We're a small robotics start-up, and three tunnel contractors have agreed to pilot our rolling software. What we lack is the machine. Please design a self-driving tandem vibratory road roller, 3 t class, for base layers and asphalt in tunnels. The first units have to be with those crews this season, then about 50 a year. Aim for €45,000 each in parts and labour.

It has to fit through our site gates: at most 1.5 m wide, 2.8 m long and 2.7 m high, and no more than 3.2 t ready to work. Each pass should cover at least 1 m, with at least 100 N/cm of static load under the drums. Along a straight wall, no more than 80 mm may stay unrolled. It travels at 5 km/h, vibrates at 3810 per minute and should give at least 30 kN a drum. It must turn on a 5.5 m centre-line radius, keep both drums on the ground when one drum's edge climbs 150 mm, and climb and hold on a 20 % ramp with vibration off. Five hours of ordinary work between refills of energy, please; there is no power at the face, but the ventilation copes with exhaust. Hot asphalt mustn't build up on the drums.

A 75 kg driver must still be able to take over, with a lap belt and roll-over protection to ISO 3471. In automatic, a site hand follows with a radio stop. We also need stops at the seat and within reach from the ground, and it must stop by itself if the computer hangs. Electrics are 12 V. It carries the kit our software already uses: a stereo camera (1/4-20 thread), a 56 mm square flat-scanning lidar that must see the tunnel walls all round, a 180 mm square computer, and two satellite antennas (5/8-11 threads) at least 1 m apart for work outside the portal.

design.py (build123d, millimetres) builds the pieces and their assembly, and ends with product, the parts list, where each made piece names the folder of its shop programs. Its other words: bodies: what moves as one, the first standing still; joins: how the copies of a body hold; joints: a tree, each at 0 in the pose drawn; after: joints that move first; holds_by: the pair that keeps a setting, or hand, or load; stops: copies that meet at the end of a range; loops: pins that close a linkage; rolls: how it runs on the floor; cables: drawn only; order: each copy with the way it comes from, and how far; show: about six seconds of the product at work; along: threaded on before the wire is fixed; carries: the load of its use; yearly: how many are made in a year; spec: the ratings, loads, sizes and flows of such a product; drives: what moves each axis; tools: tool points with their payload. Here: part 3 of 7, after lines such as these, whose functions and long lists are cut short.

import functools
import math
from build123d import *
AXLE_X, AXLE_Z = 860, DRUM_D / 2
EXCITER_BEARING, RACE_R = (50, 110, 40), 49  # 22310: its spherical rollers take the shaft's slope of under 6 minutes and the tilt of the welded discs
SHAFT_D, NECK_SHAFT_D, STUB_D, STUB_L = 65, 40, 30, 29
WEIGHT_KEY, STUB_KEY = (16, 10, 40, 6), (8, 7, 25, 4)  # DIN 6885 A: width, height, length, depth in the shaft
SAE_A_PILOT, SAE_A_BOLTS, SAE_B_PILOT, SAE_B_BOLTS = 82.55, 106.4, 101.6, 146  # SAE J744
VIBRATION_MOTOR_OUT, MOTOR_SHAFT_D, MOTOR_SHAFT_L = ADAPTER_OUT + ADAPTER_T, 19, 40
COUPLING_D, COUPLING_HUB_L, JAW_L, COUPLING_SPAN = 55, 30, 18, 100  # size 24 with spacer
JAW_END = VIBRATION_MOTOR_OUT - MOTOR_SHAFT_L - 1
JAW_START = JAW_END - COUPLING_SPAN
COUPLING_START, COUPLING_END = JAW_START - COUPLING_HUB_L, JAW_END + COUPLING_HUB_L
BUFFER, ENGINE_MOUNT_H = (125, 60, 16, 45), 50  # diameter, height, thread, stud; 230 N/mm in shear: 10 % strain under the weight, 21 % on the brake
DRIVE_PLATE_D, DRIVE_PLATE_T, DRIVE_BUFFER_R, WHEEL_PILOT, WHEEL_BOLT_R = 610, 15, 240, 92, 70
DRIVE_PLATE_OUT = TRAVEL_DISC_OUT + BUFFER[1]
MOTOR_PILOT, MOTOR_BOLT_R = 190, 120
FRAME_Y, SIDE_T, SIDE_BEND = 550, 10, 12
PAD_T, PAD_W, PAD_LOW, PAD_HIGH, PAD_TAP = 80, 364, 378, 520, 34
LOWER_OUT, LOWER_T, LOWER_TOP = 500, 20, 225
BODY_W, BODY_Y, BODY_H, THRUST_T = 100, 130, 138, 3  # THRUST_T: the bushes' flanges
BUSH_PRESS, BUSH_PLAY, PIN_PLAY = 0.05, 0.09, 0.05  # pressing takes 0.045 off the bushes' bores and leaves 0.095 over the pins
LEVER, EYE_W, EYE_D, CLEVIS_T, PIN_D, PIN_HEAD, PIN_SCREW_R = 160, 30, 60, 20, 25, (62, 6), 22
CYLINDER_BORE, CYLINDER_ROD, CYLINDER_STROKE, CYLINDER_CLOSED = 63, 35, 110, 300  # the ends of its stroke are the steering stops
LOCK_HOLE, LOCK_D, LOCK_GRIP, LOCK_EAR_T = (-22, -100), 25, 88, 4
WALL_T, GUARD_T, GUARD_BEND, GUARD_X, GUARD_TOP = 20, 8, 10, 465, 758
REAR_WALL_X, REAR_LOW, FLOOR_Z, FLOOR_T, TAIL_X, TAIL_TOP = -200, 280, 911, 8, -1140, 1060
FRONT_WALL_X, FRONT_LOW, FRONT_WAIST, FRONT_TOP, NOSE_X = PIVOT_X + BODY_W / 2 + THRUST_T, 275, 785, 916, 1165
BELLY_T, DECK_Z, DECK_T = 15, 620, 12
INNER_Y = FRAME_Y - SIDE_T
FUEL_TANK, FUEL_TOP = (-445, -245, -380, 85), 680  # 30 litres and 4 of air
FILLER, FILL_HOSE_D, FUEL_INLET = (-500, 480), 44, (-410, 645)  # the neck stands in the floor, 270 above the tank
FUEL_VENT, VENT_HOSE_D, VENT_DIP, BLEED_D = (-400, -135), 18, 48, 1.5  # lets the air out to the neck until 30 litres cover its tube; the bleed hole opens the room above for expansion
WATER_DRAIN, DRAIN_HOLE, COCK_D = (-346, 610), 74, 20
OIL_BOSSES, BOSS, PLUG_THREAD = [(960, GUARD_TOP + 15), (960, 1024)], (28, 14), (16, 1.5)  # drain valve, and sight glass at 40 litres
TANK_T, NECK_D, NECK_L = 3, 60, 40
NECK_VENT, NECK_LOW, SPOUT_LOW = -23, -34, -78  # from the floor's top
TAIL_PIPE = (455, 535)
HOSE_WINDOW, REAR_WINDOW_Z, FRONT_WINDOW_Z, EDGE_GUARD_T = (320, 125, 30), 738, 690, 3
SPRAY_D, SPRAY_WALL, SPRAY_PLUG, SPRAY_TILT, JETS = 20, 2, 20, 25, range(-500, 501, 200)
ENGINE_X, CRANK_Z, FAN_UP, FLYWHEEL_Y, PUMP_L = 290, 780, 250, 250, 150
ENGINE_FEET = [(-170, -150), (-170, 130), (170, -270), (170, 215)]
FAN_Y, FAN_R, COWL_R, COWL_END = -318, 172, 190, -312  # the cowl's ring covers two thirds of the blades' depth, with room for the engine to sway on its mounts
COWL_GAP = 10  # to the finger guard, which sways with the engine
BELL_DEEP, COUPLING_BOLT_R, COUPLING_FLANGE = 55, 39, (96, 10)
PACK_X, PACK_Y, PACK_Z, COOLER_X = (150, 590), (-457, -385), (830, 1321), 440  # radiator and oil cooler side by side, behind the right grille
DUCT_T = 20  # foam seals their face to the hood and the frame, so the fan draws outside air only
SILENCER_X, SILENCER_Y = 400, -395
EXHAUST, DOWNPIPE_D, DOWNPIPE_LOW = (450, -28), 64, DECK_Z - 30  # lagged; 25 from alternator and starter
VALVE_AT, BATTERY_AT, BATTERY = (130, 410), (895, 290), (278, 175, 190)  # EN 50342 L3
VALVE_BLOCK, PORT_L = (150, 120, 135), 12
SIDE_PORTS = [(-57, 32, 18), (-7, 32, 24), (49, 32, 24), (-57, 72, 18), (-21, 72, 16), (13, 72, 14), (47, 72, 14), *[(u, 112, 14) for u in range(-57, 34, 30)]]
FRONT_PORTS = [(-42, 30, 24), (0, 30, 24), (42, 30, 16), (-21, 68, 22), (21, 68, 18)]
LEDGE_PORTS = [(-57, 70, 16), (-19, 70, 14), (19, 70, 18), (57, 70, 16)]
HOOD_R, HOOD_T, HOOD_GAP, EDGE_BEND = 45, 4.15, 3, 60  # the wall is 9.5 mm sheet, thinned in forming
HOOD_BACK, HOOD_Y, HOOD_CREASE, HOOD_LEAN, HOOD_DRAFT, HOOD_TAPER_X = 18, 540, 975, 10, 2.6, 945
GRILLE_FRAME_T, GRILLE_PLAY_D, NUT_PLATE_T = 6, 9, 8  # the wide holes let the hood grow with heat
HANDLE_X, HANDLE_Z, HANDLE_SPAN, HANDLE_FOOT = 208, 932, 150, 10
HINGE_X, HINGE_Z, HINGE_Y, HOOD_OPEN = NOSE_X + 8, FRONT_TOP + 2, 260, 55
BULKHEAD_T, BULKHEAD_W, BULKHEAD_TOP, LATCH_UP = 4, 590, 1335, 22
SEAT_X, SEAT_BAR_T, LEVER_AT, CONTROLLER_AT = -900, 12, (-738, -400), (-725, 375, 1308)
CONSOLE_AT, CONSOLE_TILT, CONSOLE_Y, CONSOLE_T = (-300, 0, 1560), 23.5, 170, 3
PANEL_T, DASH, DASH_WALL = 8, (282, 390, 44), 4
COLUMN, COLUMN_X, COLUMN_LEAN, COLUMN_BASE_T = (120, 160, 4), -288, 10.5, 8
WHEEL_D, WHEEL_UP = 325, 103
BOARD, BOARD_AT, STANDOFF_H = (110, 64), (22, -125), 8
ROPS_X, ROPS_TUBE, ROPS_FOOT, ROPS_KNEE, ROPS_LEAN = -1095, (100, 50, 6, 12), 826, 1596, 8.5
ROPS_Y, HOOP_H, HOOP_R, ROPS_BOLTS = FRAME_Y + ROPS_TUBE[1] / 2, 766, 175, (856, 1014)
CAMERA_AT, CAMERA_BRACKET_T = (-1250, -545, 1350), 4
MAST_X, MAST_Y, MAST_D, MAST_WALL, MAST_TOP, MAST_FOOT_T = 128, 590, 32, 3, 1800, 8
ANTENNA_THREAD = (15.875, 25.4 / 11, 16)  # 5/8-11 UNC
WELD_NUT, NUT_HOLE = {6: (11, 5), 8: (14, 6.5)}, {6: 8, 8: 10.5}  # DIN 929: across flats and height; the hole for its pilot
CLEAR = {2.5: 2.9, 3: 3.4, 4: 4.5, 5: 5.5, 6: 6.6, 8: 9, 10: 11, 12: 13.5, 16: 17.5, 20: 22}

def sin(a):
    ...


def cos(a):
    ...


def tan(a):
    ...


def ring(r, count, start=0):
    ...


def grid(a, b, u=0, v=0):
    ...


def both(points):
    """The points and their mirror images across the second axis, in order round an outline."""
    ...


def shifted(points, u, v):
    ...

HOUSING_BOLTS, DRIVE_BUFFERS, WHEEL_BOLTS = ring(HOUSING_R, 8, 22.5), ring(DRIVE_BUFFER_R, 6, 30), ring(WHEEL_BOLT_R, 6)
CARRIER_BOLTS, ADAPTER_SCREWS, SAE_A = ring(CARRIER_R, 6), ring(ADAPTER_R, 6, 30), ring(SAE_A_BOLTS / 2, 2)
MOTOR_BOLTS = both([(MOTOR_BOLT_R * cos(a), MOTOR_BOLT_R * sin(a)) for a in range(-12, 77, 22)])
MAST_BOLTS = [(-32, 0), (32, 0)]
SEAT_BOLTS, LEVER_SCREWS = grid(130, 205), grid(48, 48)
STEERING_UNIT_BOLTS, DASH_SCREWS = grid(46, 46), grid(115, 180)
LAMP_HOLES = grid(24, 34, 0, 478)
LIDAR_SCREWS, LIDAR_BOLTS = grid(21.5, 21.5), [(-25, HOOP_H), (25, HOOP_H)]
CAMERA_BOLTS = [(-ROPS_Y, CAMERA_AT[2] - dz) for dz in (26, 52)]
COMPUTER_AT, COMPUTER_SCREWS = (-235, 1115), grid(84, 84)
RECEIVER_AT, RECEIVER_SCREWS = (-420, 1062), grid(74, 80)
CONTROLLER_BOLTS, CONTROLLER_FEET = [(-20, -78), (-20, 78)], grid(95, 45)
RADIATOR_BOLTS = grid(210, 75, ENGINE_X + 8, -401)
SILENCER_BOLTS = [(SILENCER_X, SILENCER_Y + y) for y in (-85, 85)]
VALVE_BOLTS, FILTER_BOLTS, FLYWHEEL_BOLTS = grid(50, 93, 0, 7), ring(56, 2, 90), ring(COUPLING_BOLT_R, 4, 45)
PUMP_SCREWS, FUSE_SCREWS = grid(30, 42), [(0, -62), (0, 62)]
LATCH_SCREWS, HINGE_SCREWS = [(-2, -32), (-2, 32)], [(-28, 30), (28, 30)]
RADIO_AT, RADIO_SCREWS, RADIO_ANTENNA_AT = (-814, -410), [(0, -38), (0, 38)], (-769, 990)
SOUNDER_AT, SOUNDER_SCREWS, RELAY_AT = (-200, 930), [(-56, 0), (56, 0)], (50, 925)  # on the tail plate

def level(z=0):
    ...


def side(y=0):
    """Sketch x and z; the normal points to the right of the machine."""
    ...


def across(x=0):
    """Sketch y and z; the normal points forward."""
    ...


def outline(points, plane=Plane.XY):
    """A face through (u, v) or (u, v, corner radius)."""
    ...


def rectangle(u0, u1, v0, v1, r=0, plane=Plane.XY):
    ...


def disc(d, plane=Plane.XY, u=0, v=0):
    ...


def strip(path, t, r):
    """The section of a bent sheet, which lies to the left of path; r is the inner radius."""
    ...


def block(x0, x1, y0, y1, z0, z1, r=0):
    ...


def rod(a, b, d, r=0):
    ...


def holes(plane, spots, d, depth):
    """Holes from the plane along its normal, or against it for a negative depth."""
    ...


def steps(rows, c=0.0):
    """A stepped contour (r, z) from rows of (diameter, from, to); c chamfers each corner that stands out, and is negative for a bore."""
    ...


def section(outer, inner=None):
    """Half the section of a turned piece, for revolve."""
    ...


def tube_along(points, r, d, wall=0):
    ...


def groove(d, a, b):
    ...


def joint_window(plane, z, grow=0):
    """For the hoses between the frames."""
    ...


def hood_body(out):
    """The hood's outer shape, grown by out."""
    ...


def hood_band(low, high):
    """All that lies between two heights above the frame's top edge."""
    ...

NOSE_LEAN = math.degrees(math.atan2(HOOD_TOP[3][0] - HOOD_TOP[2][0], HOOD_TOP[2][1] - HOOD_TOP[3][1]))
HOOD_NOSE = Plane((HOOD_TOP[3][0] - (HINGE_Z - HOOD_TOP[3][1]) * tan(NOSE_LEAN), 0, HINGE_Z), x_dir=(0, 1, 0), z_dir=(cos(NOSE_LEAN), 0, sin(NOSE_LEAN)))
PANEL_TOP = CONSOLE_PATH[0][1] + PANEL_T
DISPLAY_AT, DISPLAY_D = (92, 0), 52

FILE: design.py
def make_camera_bracket():
    (x, y, z), t, leg = CAMERA_AT, CAMERA_BRACKET_T, ROPS_X - ROPS_TUBE[0] / 2
    with BuildPart() as p:
        extrude(outline(strip([(leg, z - 66), (leg, z), (x - 22, z)], t, t), side(-ROPS_Y)), 70, both=True)
        extrude(outline([(leg + 5, -ROPS_Y - 18), (leg + 5, -ROPS_Y + 18), (leg - 30, -ROPS_Y + 18, 20), (x + 30, y + 25, 20), (x - 20, y + 25, 8), (x - 20, y - 25, 8), (x + 30, y - 25, 20), (leg - 30, -ROPS_Y - 18, 20)], level(z)), 100, both=True, mode=Mode.INTERSECT)
        holes(across(leg), CAMERA_BOLTS, CLEAR[6], -t)
        holes(level(z), [(x, y)], 6.8, -t)
    return p.part


MAST_LOW = AXLE_Z + PAD_HIGH + MAST_FOOT_T


def make_mast():
    with BuildPart() as p:
        extrude(disc(MAST_D), MAST_TOP - MAST_LOW)
        holes(level(), [(0, 0)], MAST_D - 2 * MAST_WALL, MAST_TOP - MAST_LOW)
    return p.part


def make_mast_foot():
    with BuildPart() as p:
        extrude(rectangle(-44, 44, -26, 26, 8), MAST_FOOT_T)
        holes(level(), MAST_BOLTS, CLEAR[8], MAST_FOOT_T)
        holes(level(), [(0, 0)], 10, MAST_FOOT_T)
    return p.part


STUD_SHOULDER = 20
MAST_STUD = (steps([(MAST_D - 2 * MAST_WALL - 0.4, -12, 0), (36, 0, 6), (22, 6, STUD_SHOULDER), (ANTENNA_THREAD[0], STUD_SHOULDER, STUD_SHOULDER + ANTENNA_THREAD[2])], 1), None)
STUD_RELIEF = (12.6, STUD_SHOULDER, STUD_SHOULDER + 5)


def make_mast_stud():
    with BuildPart() as p:
        revolve(section(*MAST_STUD), Axis.Z)
        groove(*STUD_RELIEF)
    return p.part


# Standard parts
HEXAGON = {6: (10, 4, 5.2), 8: (13, 5.3, 6.8), 10: (16, 6.4, 8.4), 12: (18, 7.5, 10.8), 16: (24, 10, 14.8), 20: (30, 12.5, 18)}  # across flats, head, nut
CAP_HEAD = {2.5: 4.5, 3: 5.5, 4: 7, 6: 10, 8: 13, 10: 16}


def hexagon(flats, high):
    with BuildPart() as p:
        with BuildSketch():
            RegularPolygon(flats / 2, 6, major_radius=False)
        extrude(amount=high)
    return p.part


@functools.cache
def make_bolt(d, length):
    with BuildPart() as p:
        add(hexagon(*HEXAGON[d][:2]))
        extrude(disc(d), -length)
    return p.part


@functools.cache
def make_cap_screw(d, length):
    with BuildPart() as p:
        extrude(disc(CAP_HEAD[d]), d)
        extrude(disc(d), -length)
        add(Pos(0, 0, 0.45 * d) * hexagon(0.8 * d, d), mode=Mode.SUBTRACT)
    return p.part


@functools.cache
def make_button_screw(d, length):
    with BuildPart() as p:
        revolve(outline([(0, -length), (d / 2, -length), (d / 2, 0), (0.875 * d, 0), (0.875 * d, 0.1 * d), (0.62 * d, 0.55 * d, 0.5 * d), (0, 0.55 * d)], Plane.XZ), Axis.Z)
        add(Pos(0, 0, 0.2 * d) * hexagon(0.64 * d, d), mode=Mode.SUBTRACT)
    return p.part


@functools.cache
def make_nut(d):
    with BuildPart() as p:
        add(hexagon(HEXAGON[d][0], HEXAGON[d][2]))
        holes(level(), [(0, 0)], d, HEXAGON[d][2])
    return p.part


@functools.cache
def make_lock_nut(d):
    flats, _, high = HEXAGON[d]
    with BuildPart() as p:
        add(make_nut(d))
        revolve(outline([(d / 2, high), (0.47 * flats, high), (0.4 * flats, high + 0.3 * d), (d / 2, high + 0.3 * d)], Plane.XZ), Axis.Z)
    return p.part


@functools.cache
def make_weld_nut(d):
    with BuildPart() as p:
        add(hexagon(*WELD_NUT[d]))
        extrude(disc(NUT_HOLE[d] - 0.05), -0.7)
        holes(level(-1), [(0, 0)], d, WELD_NUT[d][1] + 1)
    return p.part


@functools.cache
def make_ring(bore, outside, high):
    with BuildPart() as p:
        extrude(disc(outside), high)
        holes(level(), [(0, 0)], bore, high)
    return p.part


def make_bush(bore, outside, high, flange):
    """Origin under the flange."""
    with BuildPart() as p:
        revolve(section(steps([(outside + BUSH_PRESS, THRUST_T - high, 0), (flange, 0, THRUST_T)], 0.5), steps([(bore + BUSH_PLAY, THRUST_T - high, THRUST_T)], -0.5)), Axis.Z)
    return p.part


@functools.cache
def make_dowel(d, length):
    with BuildPart() as p:
        revolve(section(steps([(d, 0, length)], d / 10)), Axis.Z)
    return p.part


def make_o_ring(bore, cord):
    with BuildPart() as p:
        Torus((bore + cord) / 2, cord / 2)
    return p.part


def bearing_split(size):
    return (size[0] + size[1]) / 2


def make_inner_ring(size):
    return make_ring(size[0], bearing_split(size) - 0.1, size[2])


def make_outer_ring(size):
    return make_ring(bearing_split(size), size[1], size[2])


def make_spherical_inner_ring():
    """With its rollers."""
    with BuildPart() as p:
        add(make_ring(*EXCITER_BEARING))
        add(Pos(0, 0, EXCITER_BEARING[2] / 2) * Solid.make_sphere(RACE_R - 0.05), mode=Mode.INTERSECT)
    return p.part


def make_spherical_outer_ring():
    with BuildPart() as p:
        add(make_ring(*EXCITER_BEARING))
        add(Pos(0, 0, EXCITER_BEARING[2] / 2) * Solid.make_sphere(RACE_R), mode=Mode.SUBTRACT)
    return p.part


def make_key(size):
    w, h, length, _ = size
    with BuildPart() as p:
        extrude(rectangle(-w / 2, w / 2, -length / 2, length / 2, w / 2, side()), h)
    return p.part


def make_circlip(groove, outside, t):
    with BuildPart() as p:
        with BuildSketch():
            with Locations((0, 1.5)):
                Circle(outside / 2 - 1.5)
            with Locations((0, -groove / 2 - 3.5)):
                RectangleRounded(22, 10, 2)
            Circle(groove / 2, mode=Mode.SUBTRACT)
            Rectangle(8, outside, align=(Align.CENTER, Align.MAX), mode=Mode.SUBTRACT)
        extrude(amount=t)
        holes(level(), [(s * 7.5, -groove / 2 - 4.5) for s in (-1, 1)], 3, t)
    return p.part


def make_set_screw(d, length):
    with BuildPart() as p:
        extrude(disc(d), -length)
        add(Pos(0, 0, -d / 2) * hexagon(d / 2, d), mode=Mode.SUBTRACT)
    return p.part


def make_lock_pin():
    r = LOCK_D / 2 - 0.5
    with BuildPart() as p:
        revolve(outline([(0, -LOCK_GRIP - 12), (r - 2, -LOCK_GRIP - 12), (r, -LOCK_GRIP - 6), (r + 1, -LOCK_GRIP - 0.5), (r, 0.5 - LOCK_GRIP), (r, 0), (17, 0), (17, 4), (9, 6), (9, 12), (16, 14), (16, 20, 3), (0, 20)], Plane.XZ), Axis.Z)
    return p.part


def make_oil_plug():
    with BuildPart() as p:
        extrude(disc(22), 4)
        extrude(disc(16), -12)
        add(Pos(0, 0, -3) * hexagon(8, 8), mode=Mode.SUBTRACT)
    return p.part


BUFFER_PLATE = 4


def make_buffer_foot(size):
    with BuildPart() as p:
        extrude(disc(size[0]), BUFFER_PLATE)
        extrude(disc(size[2]), -size[3])
    return p.part


def make_buffer_rubber(size):
    d, high, thread, _ = size
    with BuildPart() as p:
        revolve(outline([(0, BUFFER_PLATE), (d / 2, BUFFER_PLATE), (d / 2 - 5, high / 2, 40), (d / 2, high - BUFFER_PLATE), (0, high - BUFFER_PLATE)], Plane.XZ), Axis.Z)
        holes(level(high), [(0, 0)], 1.6 * thread, -thread - 6)
    return p.part


def make_buffer_cap(size):
    d, high, thread, _ = size
    with BuildPart() as p:
        extrude(disc(d, level(high)), -BUFFER_PLATE)
        extrude(disc(1.6 * thread, level(high)), -thread - 6)
        holes(level(high), [(0, 0)], thread, -thread - 3)
    return p.part


# Drives
WHEEL_FACE = DRIVE_PLATE_OUT + DRIVE_PLATE_T - LOWER_OUT


def make_travel_motor():
    with BuildPart() as p:
        revolve(outline([(35.05, -88), (75, -88, 4), (82, -58), (110, -58, 5), (110, -20), (135, -20), (135, 0), (MOTOR_PILOT / 2, 0), (MOTOR_PILOT / 2, 34, 4), (70, 38), (70, 58), (80, 62, 3),
                         (80, 114, 6), (66, 114), (64, 109), (52, 109), (50, 115), (18, 115), (16, 111), (0, 111), (0, -8), (35.05, -8)], Plane.XZ), Axis.Z)
        add(block(-46, 46, 40, 82, 36, 104, 6))  # port block
        add(Pos(0, 0, 111) * hexagon(17, 8))  # brake release plug
        add([rod((u, v, 30), (u, v, 43), 15) for u, v in ring(83, 6, 0) if v < 10])
        holes(level(), MOTOR_BOLTS, 12, -20)
    return p.part


def make_travel_motor_shaft():
    with BuildPart() as p:
        revolve(section(steps([(WHEEL_PILOT, WHEEL_FACE - 12, WHEEL_FACE), (170, WHEEL_FACE, -89), (70, -89, -8.2)])), Axis.Z)
        holes(level(WHEEL_FACE), WHEEL_BOLTS, 12, -89 - WHEEL_FACE)
    return p.part


VIBRATION_PORT_Z = 66


def make_vibration_motor():
    with BuildPart() as p:
        extrude(disc(SAE_A_PILOT - 0.05), -6)
        extrude(outline([(76, 0, 14), (20, 50, 40), (-20, 50, 40), (-76, 0, 14), (-20, -56, 40), (20, -56, 40)]), 12)
        extrude(rectangle(-42, 42, -66, 36, 22, level(12)), 74)
        extrude(rectangle(-40, 40, -64, 34, 20, level(86)), 16)
        add([rod((u, v, 100), (u, v, 109), 17, 2) for u, v in grid(27, 33, 0, -15)])
        add([rod((s * 40, -22, VIBRATION_PORT_Z), (s * 84, -22, VIBRATION_PORT_Z), 28, 4) for s in (-1, 1)])  # port elbows
        add(rod((0, -22, 104), (0, 48, 104), 18, 4))  # drain
        holes(level(), SAE_A, CLEAR[10], 12)
        holes(level(-6), [(0, 0)], MOTOR_SHAFT_D + 0.08, 76.2)
    return p.part


MOTOR_KEY = (6, MOTOR_SHAFT_D / 2 + 2.5)


def make_vibration_motor_shaft():
    with BuildPart() as p:
        extrude(disc(MOTOR_SHAFT_D, level(70)), -70 - MOTOR_SHAFT_L)
        add(block(-MOTOR_KEY[0] / 2, MOTOR_KEY[0] / 2, -MOTOR_KEY[1], 0, 3 - MOTOR_SHAFT_L, -12))
    return p.part


SET_SCREW_Z = COUPLING_END - COUPLING_HUB_L / 2


def sector(a, b, r0, r1, z):
    return Solid.revolve(rectangle(r0, r1, z, z + JAW_L, plane=Plane.XZ), b - a, Axis.Z).rotate(Axis.Z, a)


def make_coupling_shaft_hub():
    with BuildPart() as p:
        extrude(disc(COUPLING_D, level(COUPLING_START)), JAW_START - COUPLING_START)
        add([sector(a - 20, a + 20, 15, COUPLING_D / 2, JAW_START) for a in (0, 120, 240)])
        holes(level(COUPLING_START), [(0, 0)], STUB_D, COUPLING_HUB_L)
        add(block(-STUB_KEY[0] / 2, STUB_KEY[0] / 2, -STUB_D / 2 - 3.3, 0, COUPLING_START, JAW_START), mode=Mode.SUBTRACT)
    return p.part


def make_coupling_spider():
    with BuildPart() as p:
        extrude(disc(30), JAW_L)
        add([sector(a - 10, a + 10, 12, COUPLING_D / 2, 0) for a in range(30, 360, 60)])
    return p.part


def make_coupling_spacer():
    with BuildPart() as p:
        extrude(disc(COUPLING_D, level(JAW_START)), COUPLING_SPAN)
        for z in (JAW_START, JAW_END - JAW_L):
            holes(level(z), [(0, 0)], 30, JAW_L)
            add([sector(a - 40, a + 40, 12, COUPLING_D, z) for a in (0, 120, 240)], mode=Mode.SUBTRACT)
    return p.part


def make_coupling_motor_hub():
    with BuildPart() as p:
        extrude(disc(COUPLING_D, level(COUPLING_END)), -COUPLING_HUB_L)
        add([sector(a - 20, a + 20, 15, COUPLING_D / 2, JAW_END - JAW_L) for a in (0, 120, 240)])
        holes(level(COUPLING_END), [(0, 0)], MOTOR_SHAFT_D + 0.02, -COUPLING_HUB_L)
        add(block(-MOTOR_KEY[0] / 2, MOTOR_KEY[0] / 2, -MOTOR_KEY[1] - 0.3, 0, JAW_END, COUPLING_END), mode=Mode.SUBTRACT)
        holes(side(), [(0, SET_SCREW_Z)], 8, -COUPLING_D)
    return p.part


CYLINDER_PORTS, BARREL_D = (62, 240), CYLINDER_BORE + 10

def eye(x, neck):
    """With its spherical plain bearing and that bearing's distance rings."""
    with BuildPart() as p:
        extrude(disc(EYE_D, level(), x, 0), EYE_W / 2 - 3, both=True)
        extrude(disc(PIN_D + 9, level(), x, 0), EYE_W / 2, both=True)
        extrude(rectangle(*sorted((x, x + neck)), -11, 11), EYE_W / 2 - 3, both=True)
        holes(level(-EYE_W / 2), [(x, 0)], PIN_D, EYE_W)
    return p.part


def make_cylinder_barrel():
    front = CYLINDER_CLOSED - 45
    with BuildPart() as p:
        add(rod((38, 0, 0), (front, 0, 0), BARREL_D, 3))
        add([rod((x, 0, 30), (x, 0, 48), 24) for x in CYLINDER_PORTS])
        holes(across(56), [(0, 0)], CYLINDER_BORE, CYLINDER_STROKE + 32)
        holes(across(56), [(0, 0)], CYLINDER_ROD + 0.1, front)
        add(eye(0, 41))
    return p.part


def make_cylinder_rod():
    with BuildPart() as p:
        add(rod((56, 0, 0), (88, 0, 0), CYLINDER_BORE - 0.1))
        add(rod((88, 0, 0), (CYLINDER_CLOSED - 45, 0, 0), CYLINDER_ROD))
        add(eye(CYLINDER_CLOSED, -48))
    return p.part


FOOT_Z, FOOT_THICK = DECK_Z + ENGINE_MOUNT_H - CRANK_Z, 14
SAE_B = ring(SAE_B_BOLTS / 2, 2)
CLEANER_BOLTS, CLEANER_Z = [(-40, 215), (40, 215)], 260


def make_engine():
    with BuildPart() as p:
        add(block(-110, 110, -210, 190, -70, 230, 12))
        add(block(-85, 85, -170, 150, -200, -50, 18))  # sump
        add(block(-95, 95, -195, 175, 220, 320, 8))
        add(block(-62, 62, -180, 160, 300, 385, 22))  # rocker cover
        add(rod((0, -110, 380), (0, -110, 402), 48, 4))
        add(rod((0, 185, 0), (0, FLYWHEEL_Y, 0), 310, 8))
        add(block(-65, 65, 170, 245, 140, CLEANER_Z, 5))
        add([block(min(x, x / 2) - 32 * (x < 0), max(x, x / 2) + 32 * (x > 0), y - 32, y + 32, FOOT_Z, FOOT_Z + FOOT_THICK) for x, y in ENGINE_FEET])
        add(block(90, 118, ENGINE_FEET[2][1], ENGINE_FEET[3][1], FOOT_Z, -60))
        add([block(-120, 120, y - 32, y + 32, FOOT_Z, -55) for y in (-150, 130)])
        add([rod((0, -245, 0), (0, -205, 0), 140, 3), rod((0, -245, FAN_UP), (0, -205, FAN_UP), 110, 3), rod((0, FAN_Y - 22, FAN_UP), (0, -240, FAN_UP), 70, 5)])
        add(Solid.extrude(outline([(-58, -95, 60), (70, -85, 60), (215, 160, 30), (190, 225, 30), (-58, FAN_UP + 85, 50)], side(-220)), (0, -12, 0)))  # belt guard
        for a in range(0, 360, 60):  # fan
            add(Pos(0, FAN_Y, FAN_UP) * Rot(0, a, 0) * Rot(30, 0, 0) * block(25, FAN_R, -1.5, 1.5, -32, 32))
        guard = Location(side(FAN_Y + 26)) * Pos(0, FAN_UP)  # finger guard
        add([guard * make_ring(2 * r, 2 * r + 6, 3) for r in range(46, COWL_R, 11)] + [guard * make_ring(2 * COWL_R, 2 * COWL_R + 6, guard.position.Y - COWL_END - COWL_GAP)])
        add([guard * Rot(0, 0, a) * block(-COWL_R - 2, COWL_R + 2, -3, 3, -3, 1) for a in (45, 135)])
        add([rod((165, -225, 170), (165, -85, 170), 120, 12), rod((152, 30, 30), (152, 190, 30), 90, 8)])  # alternator, starter
        add(rod((EXHAUST[0] - ENGINE_X, EXHAUST[1], DOWNPIPE_LOW - CRANK_Z), (EXHAUST[0] - ENGINE_X, EXHAUST[1], 298), DOWNPIPE_D, 10))
        add([rod((118, -150, 270), (118, 130, 270), 56, 10), rod((-116, -150, 270), (-116, 130, 270), 52, 10)])  # exhaust and inlet manifolds
        add([block(-158, -100, -150, 0, 90, 205, 8), rod((-100, 70, 110), (-185, 70, 110), 80, 8)])  # injection pump, oil filter
        add([rod((72, y, 310), (72, y, 352), 16) for y in (-120, -10, 100)])
        holes(level(FOOT_Z), ENGINE_FEET, CLEAR[12], FOOT_THICK)
        holes(side(FLYWHEEL_Y), [(0, 0)], SAE_B_PILOT, BELL_DEEP)
        holes(side(FLYWHEEL_Y - BELL_DEEP), FLYWHEEL_BOLTS, 8, 16)
        holes(side(FLYWHEEL_Y), SAE_B, 12, 24)
        holes(level(CLEANER_Z), CLEANER_BOLTS, 8, -20)
    return p.part


def spline(plane, play=0):
    """SAE B, 13 teeth, 16/32."""
    return outline([((r + play) * cos((k + f) * 360 / 13), (r + play) * sin((k + f) * 360 / 13)) for k in range(13) for f, r in ((0, 9.4), (0.16, 10.9), (0.5, 10.9), (0.66, 9.4))], plane)


def make_flywheel_coupling():
    """Origin on the flywheel."""
    with BuildPart() as p:
        revolve(section(steps([(COUPLING_FLANGE[0], 0, COUPLING_FLANGE[1]), (60, COUPLING_FLANGE[1], 30), (42, 30, 42)], 1)), Axis.Z)
        extrude(spline(level(), 0.08), 42, mode=Mode.SUBTRACT)
        holes(level(), FLYWHEEL_BOLTS, CLEAR[8], COUPLING_FLANGE[1])
    return p.part


def make_travel_pump():
    with BuildPart() as p:
        extrude(disc(SAE_B_PILOT - 0.05), -10)
        extrude(spline(level()), -42)
        extrude(outline([(104, 0, 16), (25, 66, 50), (-25, 66, 50), (-104, 0, 16), (-25, -66, 50), (25, -66, 50)]), 15)
        add(block(-56, 56, -70, 70, 10, PUMP_L - 14, 10))
        add(block(-68, 68, -62, 62, PUMP_L - 30, PUMP_L, 4))
        add([block(-35, 35, 60, 108, 35, 105, 5), rod((-82, 88, 70), (82, 88, 70), 38, 4)])  # proportional control with its two coils
        holes(level(), SAE_B, CLEAR[12], 15)
        holes(level(PUMP_L), [(0, 0)], SAE_A_PILOT, -8)
        holes(level(PUMP_L), SAE_A, 10, -20)
    return p.part


def make_gear_pump():
    with BuildPart() as p:
        extrude(disc(SAE_A_PILOT - 0.05), -6)
        extrude(outline([(76, 0, 14), (20, 50, 40), (-20, 50, 40), (-76, 0, 14), (-20, -56, 40), (20, -56, 40)]), 12)
        extrude(rectangle(-42, 42, -66, 36, 22, level(12)), 52)
        extrude(rectangle(-40, 40, -62, 32, 20, level(64)), 42)
        holes(level(), SAE_A, CLEAR[10], 12)
    return p.part


def make_air_cleaner():
    with BuildPart() as p:
        add(block(-58, 58, 196, 330, CLEANER_Z, CLEANER_Z + 6))
        add([rod((0, 245, CLEANER_Z + 68), (0, 440, CLEANER_Z + 68), 132, 10), rod((0, 400, CLEANER_Z + 68), (0, 412, CLEANER_Z + 68), 142)])
        add(rod((0, 290, CLEANER_Z + 68), (-90, 290, CLEANER_Z + 68), 50))
        holes(level(CLEANER_Z), CLEANER_BOLTS, CLEAR[8], 6)
    return p.part


def make_radiator():
    (x0, x1), (face, back), (low, top), fan = PACK_X, PACK_Y, PACK_Z, (ENGINE_X, CRANK_Z + FAN_UP)
    nose = ENGINE_X - COWL_R - 8
    cowl = [(nose, low), (x1, low), (x1, top), (x0, top), (nose, top - 110)]
    with BuildPart() as p:
        add(block(x0, x1, face, back, low, top))
        for a, b in ((x0 + 10, COOLER_X - 5), (COOLER_X + 5, x1 - 10)):  # fins
            add([block(a, b, face, face + 4, z, z + 10) for z in range(low + 48, top - 50, 20)], mode=Mode.SUBTRACT)
        extrude(outline(cowl, side(back)), -40)
        extrude(disc(2 * COWL_R + 6, side(back), *fan), back - COWL_END)
        extrude(offset(outline(cowl, side(back + 2)), -2, mode=Mode.PRIVATE), -36, mode=Mode.SUBTRACT)
        holes(side(back + 2), [fan], 2 * COWL_R, back - COWL_END)
        add(rod((COOLER_X - 60, back + 20, top - 1), (COOLER_X - 60, back + 20, top + 22), 36, 4))  # filler cap
        for (x, y0), (_, y1), s in ((*RADIATOR_BOLTS[:2], 1), (*RADIATOR_BOLTS[2:], -1)):  # feet and legs
            add([block(x - 24, x + 24, y0 - 14, y1 + 14, DECK_Z, DECK_Z + 6), block(x + 20 * s - 4, x + 20 * s + 4, face + DUCT_T + 2, back + 40, DECK_Z, low + 1)])
        holes(level(DECK_Z), RADIATOR_BOLTS, CLEAR[8], 6)
    return p.part


def flank_inside(z):
    """How far out the hood's inner face is at this height."""
    return HOOD_Y - HOOD_T - (z - HOOD_CREASE) * tan(HOOD_LEAN)


def make_duct_side():
    (low, top), relief = PACK_Z, INNER_Y - 15  # for the handle's nut
    with BuildPart() as p:
        extrude(outline([(PACK_Y[0] + DUCT_T, low), (PACK_Y[0] + DUCT_T, top), (-flank_inside(top) - 2, top), (-relief, 1045), (-relief, HANDLE_Z - 15), (-INNER_Y, HANDLE_Z - 30), (-INNER_Y, low)], across()), DUCT_T)
    return p.part


def make_duct_strip(out):
    with BuildPart() as p:
        extrude(rectangle(PACK_X[0] - DUCT_T, PACK_X[1] + DUCT_T, -out, PACK_Y[0] + DUCT_T), DUCT_T)
    return p.part


def make_duct_top():
    return make_duct_strip(flank_inside(PACK_Z[1] + DUCT_T) - GRILLE_FRAME_T + 2)


def make_duct_bottom():
    return make_duct_strip(INNER_Y)


def make_silencer():
    z, top, (x, pipe_z) = TAIL_PIPE[1] - 5, DECK_Z - DECK_T, TAIL_PIPE
    with BuildPart() as p:
        add(rod((SILENCER_X + 5, SILENCER_Y - 120, z), (SILENCER_X + 5, SILENCER_Y + 120, z), 134, 8))
        add([rod((u, v, z), (u, v, top), 30) for u, v in SILENCER_BOLTS])
        add(rod((x, SILENCER_Y - 100, pipe_z), (x, -FRAME_Y - 8, pipe_z), 52))
        holes(side(-FRAME_Y - 8), [TAIL_PIPE], 46, -90)
        holes(level(top), SILENCER_BOLTS, 10, -20)
    return p.part


def make_valve_block():
    u, v, high = VALVE_BLOCK[0] / 2, VALVE_BLOCK[1] / 2, VALVE_BLOCK[2]
    with BuildPart() as p:
        add(block(-62, 62, -96, 110, 0, 12))
        add([block(-u, u, -v, v, 0, high), block(-u, u, v, v + 30, 0, LEDGE_PORTS[0][1])])
        for x in (-29, 29):  # ISO 4401 size 03
            add([block(x - 23, x + 23, -34, 34, high - 3, high + 48, 3), rod((x, -62, high + 26), (x, 62, high + 26), 42, 4)])
            add([block(x - 13, x + 13, y - 12, y + 12, high + 42, high + 68, 2) for y in (-47, 47)])
        for plane, ports in ((side(-v), SIDE_PORTS), (across(u), FRONT_PORTS)):
            add([plane * (Pos(a, z) * hexagon(hose + 5, PORT_L)) for a, z, hose in ports])
        add([Pos(x, v + 15, z) * hexagon(hose + 5, PORT_L) for x, z, hose in LEDGE_PORTS])
        holes(level(), VALVE_BOLTS, CLEAR[8], 12)
    return p.part


def make_return_filter():
    with BuildPart() as p:
        extrude(rectangle(-46, 46, -68, 68, 44), 10)
        add([rod((0, 0, 0), (0, 0, 55), 84, 8), rod((0, 0, 28), (-66, 0, 28), 34), rod((0, 0, -150), (0, 0, 0), 78, 6), rod((0, 0, 50), (0, 0, 68), 36, 4)])
        holes(level(), FILTER_BOLTS, CLEAR[6], 10)
    return p.part


def make_battery():
    length, width, high = BATTERY
    with BuildPart() as p:
        add(block(-length / 2, length / 2, -width / 2, width / 2, 0, high, 4))
        add([block(s * 115 - 26, s * 115 + 26, -width / 2, -35, high - 22, high) for s in (-1, 1)], mode=Mode.SUBTRACT)
        add([rod((s * 115, -60, high - 24), (s * 115, -60, high - 3), 18) for s in (-1, 1)])
    return p.part


def make_fuse_box():
    with BuildPart() as p:
        extrude(rectangle(-14, 14, -72, 72, 8), 4)
        add(block(-34, 34, -50, 50, 0, 58, 5))
        holes(level(), FUSE_SCREWS, CLEAR[6], 4)
    return p.part


def make_water_pump():
    with BuildPart() as p:
        extrude(rectangle(-40, 40, -52, 52, 8), 5)
        add([block(-20, 20, -25, 25, 0, 20), rod((-75, 0, 45), (30, 0, 45), 62, 6), block(25, 75, -34, 34, 12, 80, 10)])
        holes(level(), PUMP_SCREWS, CLEAR[6], 5)
    return p.part


def union_length(hose):
    return round(0.6 * hose + 6)


def make_union(hose, dip):
    """Welded into a hole of the hose's diameter; its tube reaches dip into the vessel."""
    with BuildPart() as p:
        extrude(disc(hose), -dip)
        extrude(disc(hose + 6), union_length(hose))
        holes(level(-dip), [(0, 0)], round(0.7 * hose), dip + union_length(hose))
    return p.part


def make_grommet(hole, panel, bore=None, spout=0):
    """Origin on the panel's outer face."""
    r, inner = hole / 2, (hole - 5 if bore is None else bore) / 2
    with BuildPart() as p:
        revolve(outline([(inner, -panel - 2.5), (r, -panel - 2.5), (r + 2, -panel), (r, -panel), (r, 0), (r + 3, 0), (r + 3, 2.5), (inner, 2.5)], Plane.XZ), Axis.Z)
        if spout:
            add(make_ring(bore, bore + 6, spout))
    return p.part


def make_edge_guard():
    """Origin on the wall's outer face."""
    with BuildPart() as p:
        extrude(joint_window(level(), 0), -WALL_T - 2)
        extrude(joint_window(level(), 0, 6), EDGE_GUARD_T)
        extrude(joint_window(level(), 0, -EDGE_GUARD_T), 2 * WALL_T, both=True, mode=Mode.SUBTRACT)
    return p.part


def make_filler_neck():
    r, spout = NECK_D / 2, FILL_HOSE_D / 2 - 3
    with BuildPart() as p:
        revolve(section([(spout, SPOUT_LOW), (spout, NECK_LOW - 11), (r, NECK_LOW), (r, -FLOOR_T - 3), (r + 3, -FLOOR_T - 3), (r + 3, -FLOOR_T), (r, -FLOOR_T), (r, NECK_L)],
                        [(spout - 2, SPOUT_LOW), (spout - 2, NECK_LOW - 10), (r - 3, NECK_LOW + 1), (r - 3, NECK_L)]), Axis.Z)
        extrude(disc(VENT_HOSE_D - 6, side(2 - r), 0, NECK_VENT), 2 + union_length(VENT_HOSE_D))
        holes(side(), [(0, NECK_VENT)], VENT_HOSE_D - 8, NECK_D)
    return p.part


def make_fuel_vent_union():
    with BuildPart() as p:
        add(make_union(VENT_HOSE_D, VENT_DIP))
        holes(side(), [(0, -2 * TANK_T)], BLEED_D, VENT_HOSE_D)
    return p.part


def make_fuel_sender():
    with BuildPart() as p:
        extrude(rectangle(-46, 46, -68, 68, 44), 10)
        add([rod((0, 0, 0), (0, 0, 26), 36, 4), rod((0, 0, 0), (0, 0, REAR_LOW + BELLY_T - FUEL_TOP), 40, 4)])
        holes(level(), FILTER_BOLTS, CLEAR[6], 10)
    return p.part


def make_screw_in(flats, high):
    """A drain valve or a sight glass."""
    with BuildPart() as p:
        extrude(disc(PLUG_THREAD[0]), -12)
        add(hexagon(flats, 8))
        extrude(disc(flats - 4), high)
    return p.part


def make_drain_cock():
    with BuildPart() as p:
        add(rod((0, 0, -15), (0, 0, 3), COCK_D + 0.6))
        add(Pos(0, 0, 2.5) * hexagon(27, 9))
        add([rod((0, 0, 8), (0, 0, 42), 24, 5), rod((0, 0, 29), (-34, 42, 45), 17), rod((0, 0, 40), (0, 0, 48), 8), block(-5, 5, -26, 8, 46, 49, 1)])
    return p.part


def make_spray_nozzle():
    with BuildPart() as p:
        add([rod((0, -9, 0), (0, 9, 0), SPRAY_D + 6), rod((0, 0, 0), (0, 0, -28), 14)])
        holes(side(9), [(0, 0)], SPRAY_D, 18)
        holes(level(), [(0, 0)], 4, -25)
        add(block(-0.5, 0.5, -7, 7, -28, -24), mode=Mode.SUBTRACT)
    return p.part


def make_filler_cap(neck):
    with BuildPart() as p:
        revolve(outline([(0, 0), (neck / 2, 0), (neck / 2, -16), (neck / 2 + 8, -16), (neck / 2 + 8, 9, 5), (14, 12), (14, 17, 2), (0, 17)], Plane.XZ), Axis.Z)
        add(block(-neck / 2, neck / 2, -5, 5, 6, 21, 3))
    return p.part


# Hood fittings
def hinge_leaf(gap, knuckles):
    """Hanging along -z from the pin, with its back gap behind the pin."""
    with BuildPart() as p:
        add(block(-gap, -gap + 4, -45, 45, -48, -9))
        add([rod((0, a, 0), (0, b, 0), 11.6) for a, b in knuckles] + [block(-gap, -gap + 4, a, b, -10, 0) for a, b in knuckles])
        holes(across(-gap), [(u, -v) for u, v in HINGE_SCREWS], CLEAR[8], 4)
    return p.part


def make_hinge_frame_leaf():
    with BuildPart() as p:
        add(hinge_leaf(HINGE_X - NOSE_X, [(-45, -20), (20, 45)]))
        add(rod((0, -45, 0), (0, 45, 0), 7))
    return p.part


def make_hinge_hood_leaf():
    with BuildPart() as p:
        add(mirror(hinge_leaf((HINGE_X - HOOD_NOSE.origin.X) * cos(NOSE_LEAN), [(-19.8, 19.8)]), Plane.XY, mode=Mode.PRIVATE))
        holes(side(45), [(0, 0)], 7.1, 90)
    return p.part


def make_gas_spring_rod():
    with BuildPart() as p:
        add([rod((0, -5, 0), (0, 5, 0), 20), rod((0, 0, 0), (340, 0, 0), 9.9), rod((330, 0, 0), (345, 0, 0), 18.9)])
        holes(side(5), [(0, 0)], 10.1, 10)
    return p.part


def make_gas_spring_tube():
    with BuildPart() as p:
        add([rod((0, -5, 0), (0, 5, 0), 20), rod((0, 0, 0), (-54, 0, 0), 9.9), rod((-52, 0, 0), (-385, 0, 0), 22, 2)])
        holes(side(5), [(0, 0)], 10.1, 10)
        holes(across(-59), [(0, 0)], 19, -315)
        holes(across(-59), [(0, 0)], 10, -340)
    return p.part


def make_shoulder_screw(length):
    with BuildPart() as p:
        revolve(section(steps([(8, -length, 0), (10, 0, 10.4), (16, 10.4, 17.4)])), Axis.Z)
        add(Pos(0, 0, 13) * hexagon(5, 5), mode=Mode.SUBTRACT)
    return p.part


def make_hood_edge_trim():
    with BuildPart() as p:
        add(hood_body(7))
        add(hood_body(0), mode=Mode.SUBTRACT)
        add(hood_band(0, 26), mode=Mode.INTERSECT)
        split(bisect_by=across(NOSE_X - 50), keep=Keep.BOTTOM)
    return p.part


def make_hood_handle():
    half = HANDLE_SPAN / 2
    with BuildPart() as p:
        extrude(outline(both([(half + 15, 0), (half + 13, 14, 12), (half - 22, 40, 50)]) , Plane.XZ), 11, both=True)
        extrude(outline(both([(half - 16, 0), (half - 32, 26, 25)]), Plane.XZ), 11, both=True, mode=Mode.SUBTRACT)
        fillet(p.edges().filter_by(Plane.XZ).filter_by(lambda e: e.center().Z > 0.1), 4)
        holes(level(), ring(half, 2), CLEAR[6], HANDLE_FOOT)
        holes(level(HANDLE_FOOT), ring(half, 2), 11, 30)
    return p.part


LATCH_THROW, LATCH_X = 16, FRONT_WALL_X + 18


def make_latch_case():
    with BuildPart() as p:
        extrude(rectangle(-13, 15, -42, 42, 6), 3)
        add(block(-24, 22, -20, 20, 0, 42, 3))
        holes(across(-24), [(0, LATCH_UP)], 12.2, 46)
        add(block(-14, 10, -4.1, 4.1, LATCH_UP, 42), mode=Mode.SUBTRACT)
        holes(level(), shifted(LATCH_SCREWS, 2, 0), CLEAR[6], 3)
    return p.part


def make_latch_bolt():
    with BuildPart() as p:
        add([rod((-8, 0, LATCH_UP), (42, 0, LATCH_UP), 12, 2), block(2, 10, -4, 4, LATCH_UP, 50)])
    return p.part


# Controls and seat
def make_steering_unit():
    with BuildPart() as p:
        extrude(rectangle(-57, 57, -57, 57, 10, level(PANEL_TOP)), 10)
        add([rod((0, 0, -160), (0, 0, PANEL_TOP), 90, 5), rod((0, 0, PANEL_TOP), (0, 0, 38), 44)])
        holes(level(PANEL_TOP), STEERING_UNIT_BOLTS, CLEAR[8], 10)
        holes(level(38), [(0, 0)], 22.1, -100.1)
    return p.part


def make_steering_shaft():
    with BuildPart() as p:
        revolve(section(steps([(22, -62, 40), (19, 40, 70), (16, 70, 88)])), Axis.Z)
        add(block(8, 12, -10, 10, 40, 70), mode=Mode.SUBTRACT)
    return p.part


def make_steering_wheel():
    r = WHEEL_D / 2 - 14
    with BuildPart() as p:
        add(Pos(0, 0, WHEEL_UP) * Solid.make_torus(r, 14))
        revolve(outline([(0, 40), (26, 40, 3), (48, 78, 10), (48, 96, 5), (19, 96), (19, 70.5), (0, 70.5)], Plane.XZ), Axis.Z)
        for a in (65, 180, 295):
            add(Rot(0, 0, a) * Solid.extrude(outline([(36, 62), (90, 70, 60), (r + 2, WHEEL_UP - 7), (r - 3, WHEEL_UP + 7), (84, 86, 60), (36, 84)], side(-11)), (0, 22, 0)))
        add([Rot(0, 0, 200) * rod((r, 0, WHEEL_UP + a), (r, 0, WHEEL_UP + b), d, d / 4) for a, b, d in ((2, 30, 14), (22, 50, 42))])  # spinner knob
        add(rod((0, 0, 40), (0, 0, 71), 19.05).cut(block(8.03, 12, -10, 10, 40, 71)), mode=Mode.SUBTRACT)
    return p.part


LEVER_PIVOT, LEVER_SWING = 40, 20


def make_lever_base():
    reach = 8 / cos(LEVER_SWING)
    with BuildPart() as p:
        extrude(rectangle(-57, 57, -57, 57, 10), 6)
        revolve(outline([(0, 6), (50, 6), (50, 24, 5), (36, 32, 2), (48, 44, 4), (33, 54, 2), (46, 64, 4), (31, 74, 2), (42, 84, 4), (30, 92), (0, 92)], Plane.XZ), Axis.Z)
        extrude(outline(both([(reach + 60 * tan(LEVER_SWING), LEVER_PIVOT + 60), (15, LEVER_PIVOT + (15 - reach) / tan(LEVER_SWING)), (15, LEVER_PIVOT - 15)]), side()), 8, both=True, mode=Mode.SUBTRACT)
        add(rod((0, -9, LEVER_PIVOT), (0, 9, LEVER_PIVOT), 10))
        holes(level(), LEVER_SCREWS, CLEAR[6], 6)
    return p.part


def make_lever_grip():
    with BuildPart() as p:
        extrude(outline([(-17, 106, 4), (15, 106, 4), (16, 160, 30), (52, 184, 12), (46, 212, 12), (-8, 204, 25), (-19, 165, 60)], side()), 17, both=True)
        fillet(p.edges().filter_by(Plane.XZ), 3.5)
        add([block(-8, 8, -8, 8, LEVER_PIVOT, 110), rod((0, -8, LEVER_PIVOT), (0, 8, LEVER_PIVOT), 26)])
        add(rod((26, 0, 200), (24, 0, 214), 16, 2))  # vibration button
        holes(side(8), [(0, LEVER_PIVOT)], 10.05, 16)
    return p.part


def make_seat():
    """Origin on the seat base, under the middle of the slide rails."""
    with BuildPart() as p:
        add([block(-170, 170, s * 178 - 14, s * 178 + 14, 0, 32) for s in (-1, 1)])
        add([block(x - 16, x + 16, -220, 220, 0, SEAT_BAR_T) for x in (-130, 130)])
        add(block(-170, 190, -192, 192, 28, 60, 8))
        add(Pos(10, 0, 88) * Rot(0, -2, 0) * block(-185, 195, -232, 232, -38, 28, 26))
        add([Pos(10, s * 196, 108) * Rot(0, -2, 0) * block(-160, 185, -40, 40, -25, 30, 24) for s in (-1, 1)])
        add([Pos(x, 0, 112) * block(-34, 34, -150, 150, -18, 14, 13) for x in (-100, -30, 40, 110)])
        back = Pos(-215, 0, 215) * Rot(0, -3, 0)
        add(back * block(-36, 36, -222, 222, 0, 268, 30))
        add([back * Pos(40, s * 190, 110) * Rot(0, -14, 0) * block(-34, 36, -38, 38, -105, 120, 30) for s in (-1, 1)])
        add([back * block(20, 54, -146, 146, z, z + 50, 14) for z in range(14, 200, 52)])
        for s in (-1, 1):  # recliner arms
            extrude(outline([(-232, 270, 12), (-226, 105, 30), (-170, 62, 20), (-80, 62, 12), (-80, 112, 12), (-178, 135, 30), (-192, 270, 12)], side(s * 228)), 12, both=True)
            add([rod((-210, s * 236, z), (-210, s * 244, z), 16, 2) for z in (165, 205)])
        add(rod((-205, 225, 285), (-205, 262, 285), 44))
        extrude(outline([(-215, 240, 20), (-20, 284, 12), (4, 290, 8), (4, 322, 12), (-215, 316, 20)], side(270)), 24, both=True)  # armrest
        add([block(-175, -105, 238, 284, 55, 135, 10), block(-150, -128, 244, 278, 130, 190, 4)])  # the lap belt's retractor and tongue
        add([rod((-120, -236, 75), (-95, -246, 120), 10), Pos(-88, -249, 135) * Rot(0, 28, 0) * block(-15, 15, -10, 10, -24, 24, 5)])  # its buckle
        holes(level(), SEAT_BOLTS, 8, SEAT_BAR_T)
    return p.part


def make_panel_switch(head, high, deep, panel):
    """Clipped into a 22.3 mm hole."""
    with BuildPart() as p:
        revolve(outline([(0, -deep), (11, -deep), (11, -panel - 5), (11.7, -panel), (11, -panel), (11, 0), (head / 2, 0), (head / 2, high * 0.45, 2), (0, high * 0.45)], Plane.XZ), Axis.Z)
        add(block(-head * 0.4, head * 0.4, -head / 9, head / 9, 2, high, 1.5))
    return p.part


def make_horn_button():
    with BuildPart() as p:
        revolve(outline([(0, -35), (11, -35), (11, -CONSOLE_T - 5), (11.7, -CONSOLE_T), (11, -CONSOLE_T), (11, 0), (19, 0), (19, 5, 2), (12, 5), (12, 8, 2), (0, 8)], Plane.XZ), Axis.Z)
    return p.part


def make_key_switch():
    with BuildPart() as p:
        add(make_panel_switch(30, 12, 45, COLUMN[2]))
        extrude(rectangle(-12, 12, 8, 36, 8, side()), 2, both=True)  # key
        holes(side(2), [(0, 29)], 5, 4)
    return p.part


def make_radio_stop():
    with BuildPart() as p:
        extrude(rectangle(-14, 14, -46, 46, 4), 2)
        add([block(-14, 14, -30, 30, 0, 75, 2), block(-7, 7, -24, 24, 74, 90, 1)])
        holes(level(), RADIO_SCREWS, CLEAR[4], 2)
    return p.part


def make_radio_antenna():
    with BuildPart() as p:
        revolve(outline([(0, 0), (15, 0), (15, 5, 2), (5, 16, 6), (4, 26), (1.2, 26), (1.2, 50), (3.5, 50), (3.5, 68), (1.2, 68), (1.2, 104), (0, 104)], Plane.XZ), Axis.Z)
    return p.part


def make_sounder():
    with BuildPart() as p:
        extrude(rectangle(-66, 66, -12, 12, 11), 3)
        add(rod((0, 0, 0), (0, 0, 46), 90, 6))
        holes(level(46), ring(24, 6) + [(0, 0)], 14, -6)
        holes(level(), SOUNDER_SCREWS, CLEAR[6], 3)
    return p.part


def make_pump_relay():
    with BuildPart() as p:
        extrude(rectangle(-10, 10, -14, 10, 4), 3)
        add(block(-16, 16, -62, -12, 0, 34, 3))
        holes(level(), [(0, 0)], CLEAR[6], 3)
    return p.part


def make_display():
    with BuildPart() as p:
        revolve(outline([(0, -32), (DISPLAY_D / 2, -32), (DISPLAY_D / 2, -9), (DISPLAY_D / 2 + 0.8, -DASH_WALL), (DISPLAY_D / 2, -DASH_WALL), (DISPLAY_D / 2, 0), (30, 0), (30, 5, 2), (24, 5), (24, 3), (0, 3)], Plane.XZ), Axis.Z)
    return p.part


def make_standoff():
    with BuildPart() as p:
        add(hexagon(5.5, STANDOFF_H))
        extrude(disc(3), -4)
        holes(level(STANDOFF_H), [(0, 0)], 3, -6)
    return p.part


# Research electronics
def make_lidar():
    with BuildPart() as p:
        extrude(rectangle(-27.75, 27.75, -27.75, 27.75, 8), 24)
        revolve(outline([(0, 24), (26, 24), (25, 37, 1), (23, 37), (22.5, 51, 4), (0, 51)], Plane.XZ), Axis.Z)
        holes(level(), LIDAR_SCREWS, 2.5, 4)
    return p.part


def make_stereo_camera():
    with BuildPart() as p:
        extrude(rectangle(-87.5, 87.5, 0, 30, 13, across()), 21.5, both=True)
        fillet(p.edges().filter_by(Plane.YZ), 2)
        holes(across(-21.5), [(-60, 15), (60, 15)], 21, 2)
        add([rod((-19.5, y, 15), (-21, y, 15), 11, 0.7) for y in (-60, 60)])
        holes(level(), [(0, 0)], 6.35, 8)  # 1/4-20 UNC
    return p.part


def make_camera_screw():
    with BuildPart() as p:
        revolve(section(steps([(6.35, -CAMERA_BRACKET_T - 6, 0), (14, 0, 5), (34, 5, 16)], 0.5)), Axis.Z)
    return p.part


def make_antenna():
    with BuildPart() as p:
        revolve(outline([(0, 0), (17, 0), (20, 10, 6), (48, 20, 40), (76, 36), (76, 41), (40, 56, 110), (0, 56)], Plane.XZ), Axis.Z)
        add(rod((-36, 0, 20), (-36, 0, -18), 14))  # TNC plug
        holes(level(), [(0, 0)], ANTENNA_THREAD[0], ANTENNA_THREAD[2] + 3)
    return p.part


def make_computer():
    with BuildPart() as p:
        extrude(rectangle(-90, 90, -90, 90, 4), 3)
        add([block(-78, 78, -85, 85, 8, 9.6)] + [rod((u, v, 3), (u, v, 8), 6) for u, v in grid(70, 76)])
        add(block(8, 62, -25, 62, 9, 22))  # module and heat sink
        add([block(x, x + 2, -25, 10, 22, 34) for x in range(8, 62, 5)])
        add(block(10, 60, 12, 62, 22, 37, 2).cut(rod((35, 37, 31), (35, 37, 37), 46).cut(rod((35, 37, 31), (35, 37, 36), 20))))
        add([block(x, x + w, -85, -66, 9, 9 + h) for x, w, h in ((-74, 12, 11), (-52, 20, 7), (-20, 14, 7), (0, 15, 7), (22, 24, 9), (56, 16, 14))])
        add([block(-70, -6, y, y + 8, 9, 18) for y in (0, 28, 68)] + [block(68, 76, -45, 45, 9, 20)])
        holes(level(), COMPUTER_SCREWS, CLEAR[4], 3)
    return p.part


def make_receiver():
    with BuildPart() as p:
        extrude(rectangle(-82, 82, -92, 92, 4), 2)
        add(block(-66, 66, -98, 98, 0, 46, 3))
        add([block(-74, -65, v, v + h, 14, 30, 1) for v, h in ((40, 26), (10, 14))] + [rod((-65, v, 26), (-78, v, 26), 10) for v in (-30, -55)])
        holes(level(), RECEIVER_SCREWS, CLEAR[4], 2)
    return p.part


def make_controller():
    with BuildPart() as p:
        add([block(-85, 55, -64, 64, 0, 36, 5), block(48, 72, -68, 68, 0, 42, 6), block(70, 92, -50, 50, 6, 36, 4)])
        add(block(76, 92, -46, 46, 10, 32), mode=Mode.SUBTRACT)
        extrude(rectangle(-34, -6, -90, 90, 13), 12)
        holes(level(), CONTROLLER_BOLTS, CLEAR[6], 12)
    return p.part


def make_voltage_converter():
    with BuildPart() as p:
        add(block(-46, 46, -35, 35, 0, 32, 4))
    return p.part


def make_mirror():
    with BuildPart() as p:
        extrude(rectangle(-36, 36, -46, 46, 6), 4)
        add(tube_along([(0, 0, 2), (0, 0, 45), (-70, 0, 45)], 20, 14))
        add(Pos(-72, 20, 45) * Solid.revolve(outline([(0, -14), (40, -8, 60), (64, 10, 3), (64, 18), (0, 18)], Plane.XZ), 360, Axis.Z))
        holes(level(), shifted(LAMP_HOLES, 0, -LAMP_HOLES[0][1] - 34), CLEAR[6], 4)
    return p.part


# Catalogue units
SHAFT_SEAL_D = 90  # shaft diameter
SHAFT_SEAL_OD = 110  # outer diameter, of the housing's bore
SHAFT_SEAL_W = 12  # width
SHAFT_SEAL_DUST = 0  # dust lips: 0 for type A, 1 for type AS


def make_shaft_seal_seal():
    r, h, w = SHAFT_SEAL_D / 2, (SHAFT_SEAL_OD - SHAFT_SEAL_D) / 2, SHAFT_SEAL_W  # h is the room between shaft and housing
    ring = [(0.93, 0), (1, 0.1), (1, 0.9), (0.93, 1), (0.76, 1), (0.72, 0.95), (0.72, 0.28)]
    # the lip touches the shaft at 0.72 of the width: steep (45 deg) on the oil side, shallow (25 deg) on the air side
    lip = [(0.3, 0.28), (0.25, 0.42), (0.3, 0.56), (0.3, 0.76), (0.36, 0.8), (0.36, 0.88), (0.3, 0.95), (0.23, 0.95), (0, 0.72), (0.205, 0.28), (0.22, 0)]
    with BuildPart() as seal:
        with BuildSketch(Plane.XZ):
            with BuildLine():
                Polyline(*[(r + a * h, b * w) for a, b in ring], *[(r + a * w, b * w) for a, b in lip], close=True)
            make_face()
            with Locations((r + 0.34 * w, 0.66 * w)):
                Circle(0.07 * w)  # the garter spring, in its groove, a little to the air side of the edge
            if SHAFT_SEAL_DUST:
                with BuildLine():
                    Polyline(*[(r + a * w, b * w) for a, b in [(0.25, 0.02), (0.25, 0.2), (0, 0.1), (0, 0.04)]], close=True)
                make_face()
        revolve(axis=Axis.Z)
    return seal.part


RUBBER_BUFFER_D = 75  # diameter
RUBBER_BUFFER_H = 50  # height over the plates, without studs
RUBBER_BUFFER_THREAD = 12  # thread, major diameter
RUBBER_BUFFER_PLATE = 3  # thickness of the plates
RUBBER_BUFFER_LOW_STUD = [37]  # stud below the lower plate, none in kind C
RUBBER_BUFFER_LOW_NUT = []  # depth of the tapped hole in the lower plate, none in kinds A and B
RUBBER_BUFFER_TOP_STUD = []  # stud above the upper plate, none in kinds B and C
RUBBER_BUFFER_TOP_NUT = [12]  # depth of the tapped hole in the upper plate, none in kind A


def rubber_buffer_helper(studs, nuts):
    low = (Align.CENTER, Align.CENTER, Align.MIN)
    with BuildPart() as plate:
        Cylinder(RUBBER_BUFFER_D / 2 - 0.3, RUBBER_BUFFER_PLATE, align=low)
        for length in studs:
            with Locations((0, 0, -length)):
                Cylinder(RUBBER_BUFFER_THREAD / 2, length + 0.1, align=low)
            chamfer(plate.faces().sort_by(Axis.Z)[0].edges(), 0.12 * RUBBER_BUFFER_THREAD)
        for depth in nuts:  # a closed bush, riveted in the plate and buried in the rubber
            Cylinder(0.78 * RUBBER_BUFFER_THREAD, depth + 1, align=low)
            Cylinder(RUBBER_BUFFER_THREAD / 2, depth, align=low, mode=Mode.SUBTRACT)
    return plate.part


def make_rubber_buffer_lower_plate():
    return rubber_buffer_helper(RUBBER_BUFFER_LOW_STUD, RUBBER_BUFFER_LOW_NUT)


def make_rubber_buffer_rubber_body():
    with BuildPart() as rubber:
        with Locations((0, 0, RUBBER_BUFFER_H / 2)):
            Cylinder(RUBBER_BUFFER_D / 2, RUBBER_BUFFER_H - 2 * RUBBER_BUFFER_PLATE)
        for depth in RUBBER_BUFFER_LOW_NUT:
            Cylinder(0.78 * RUBBER_BUFFER_THREAD + 0.02, 2 * depth + 2.04, mode=Mode.SUBTRACT)
        for depth in RUBBER_BUFFER_TOP_NUT:
            with Locations((0, 0, RUBBER_BUFFER_H)):
                Cylinder(0.78 * RUBBER_BUFFER_THREAD + 0.02, 2 * depth + 2.04, mode=Mode.SUBTRACT)
    return rubber.part
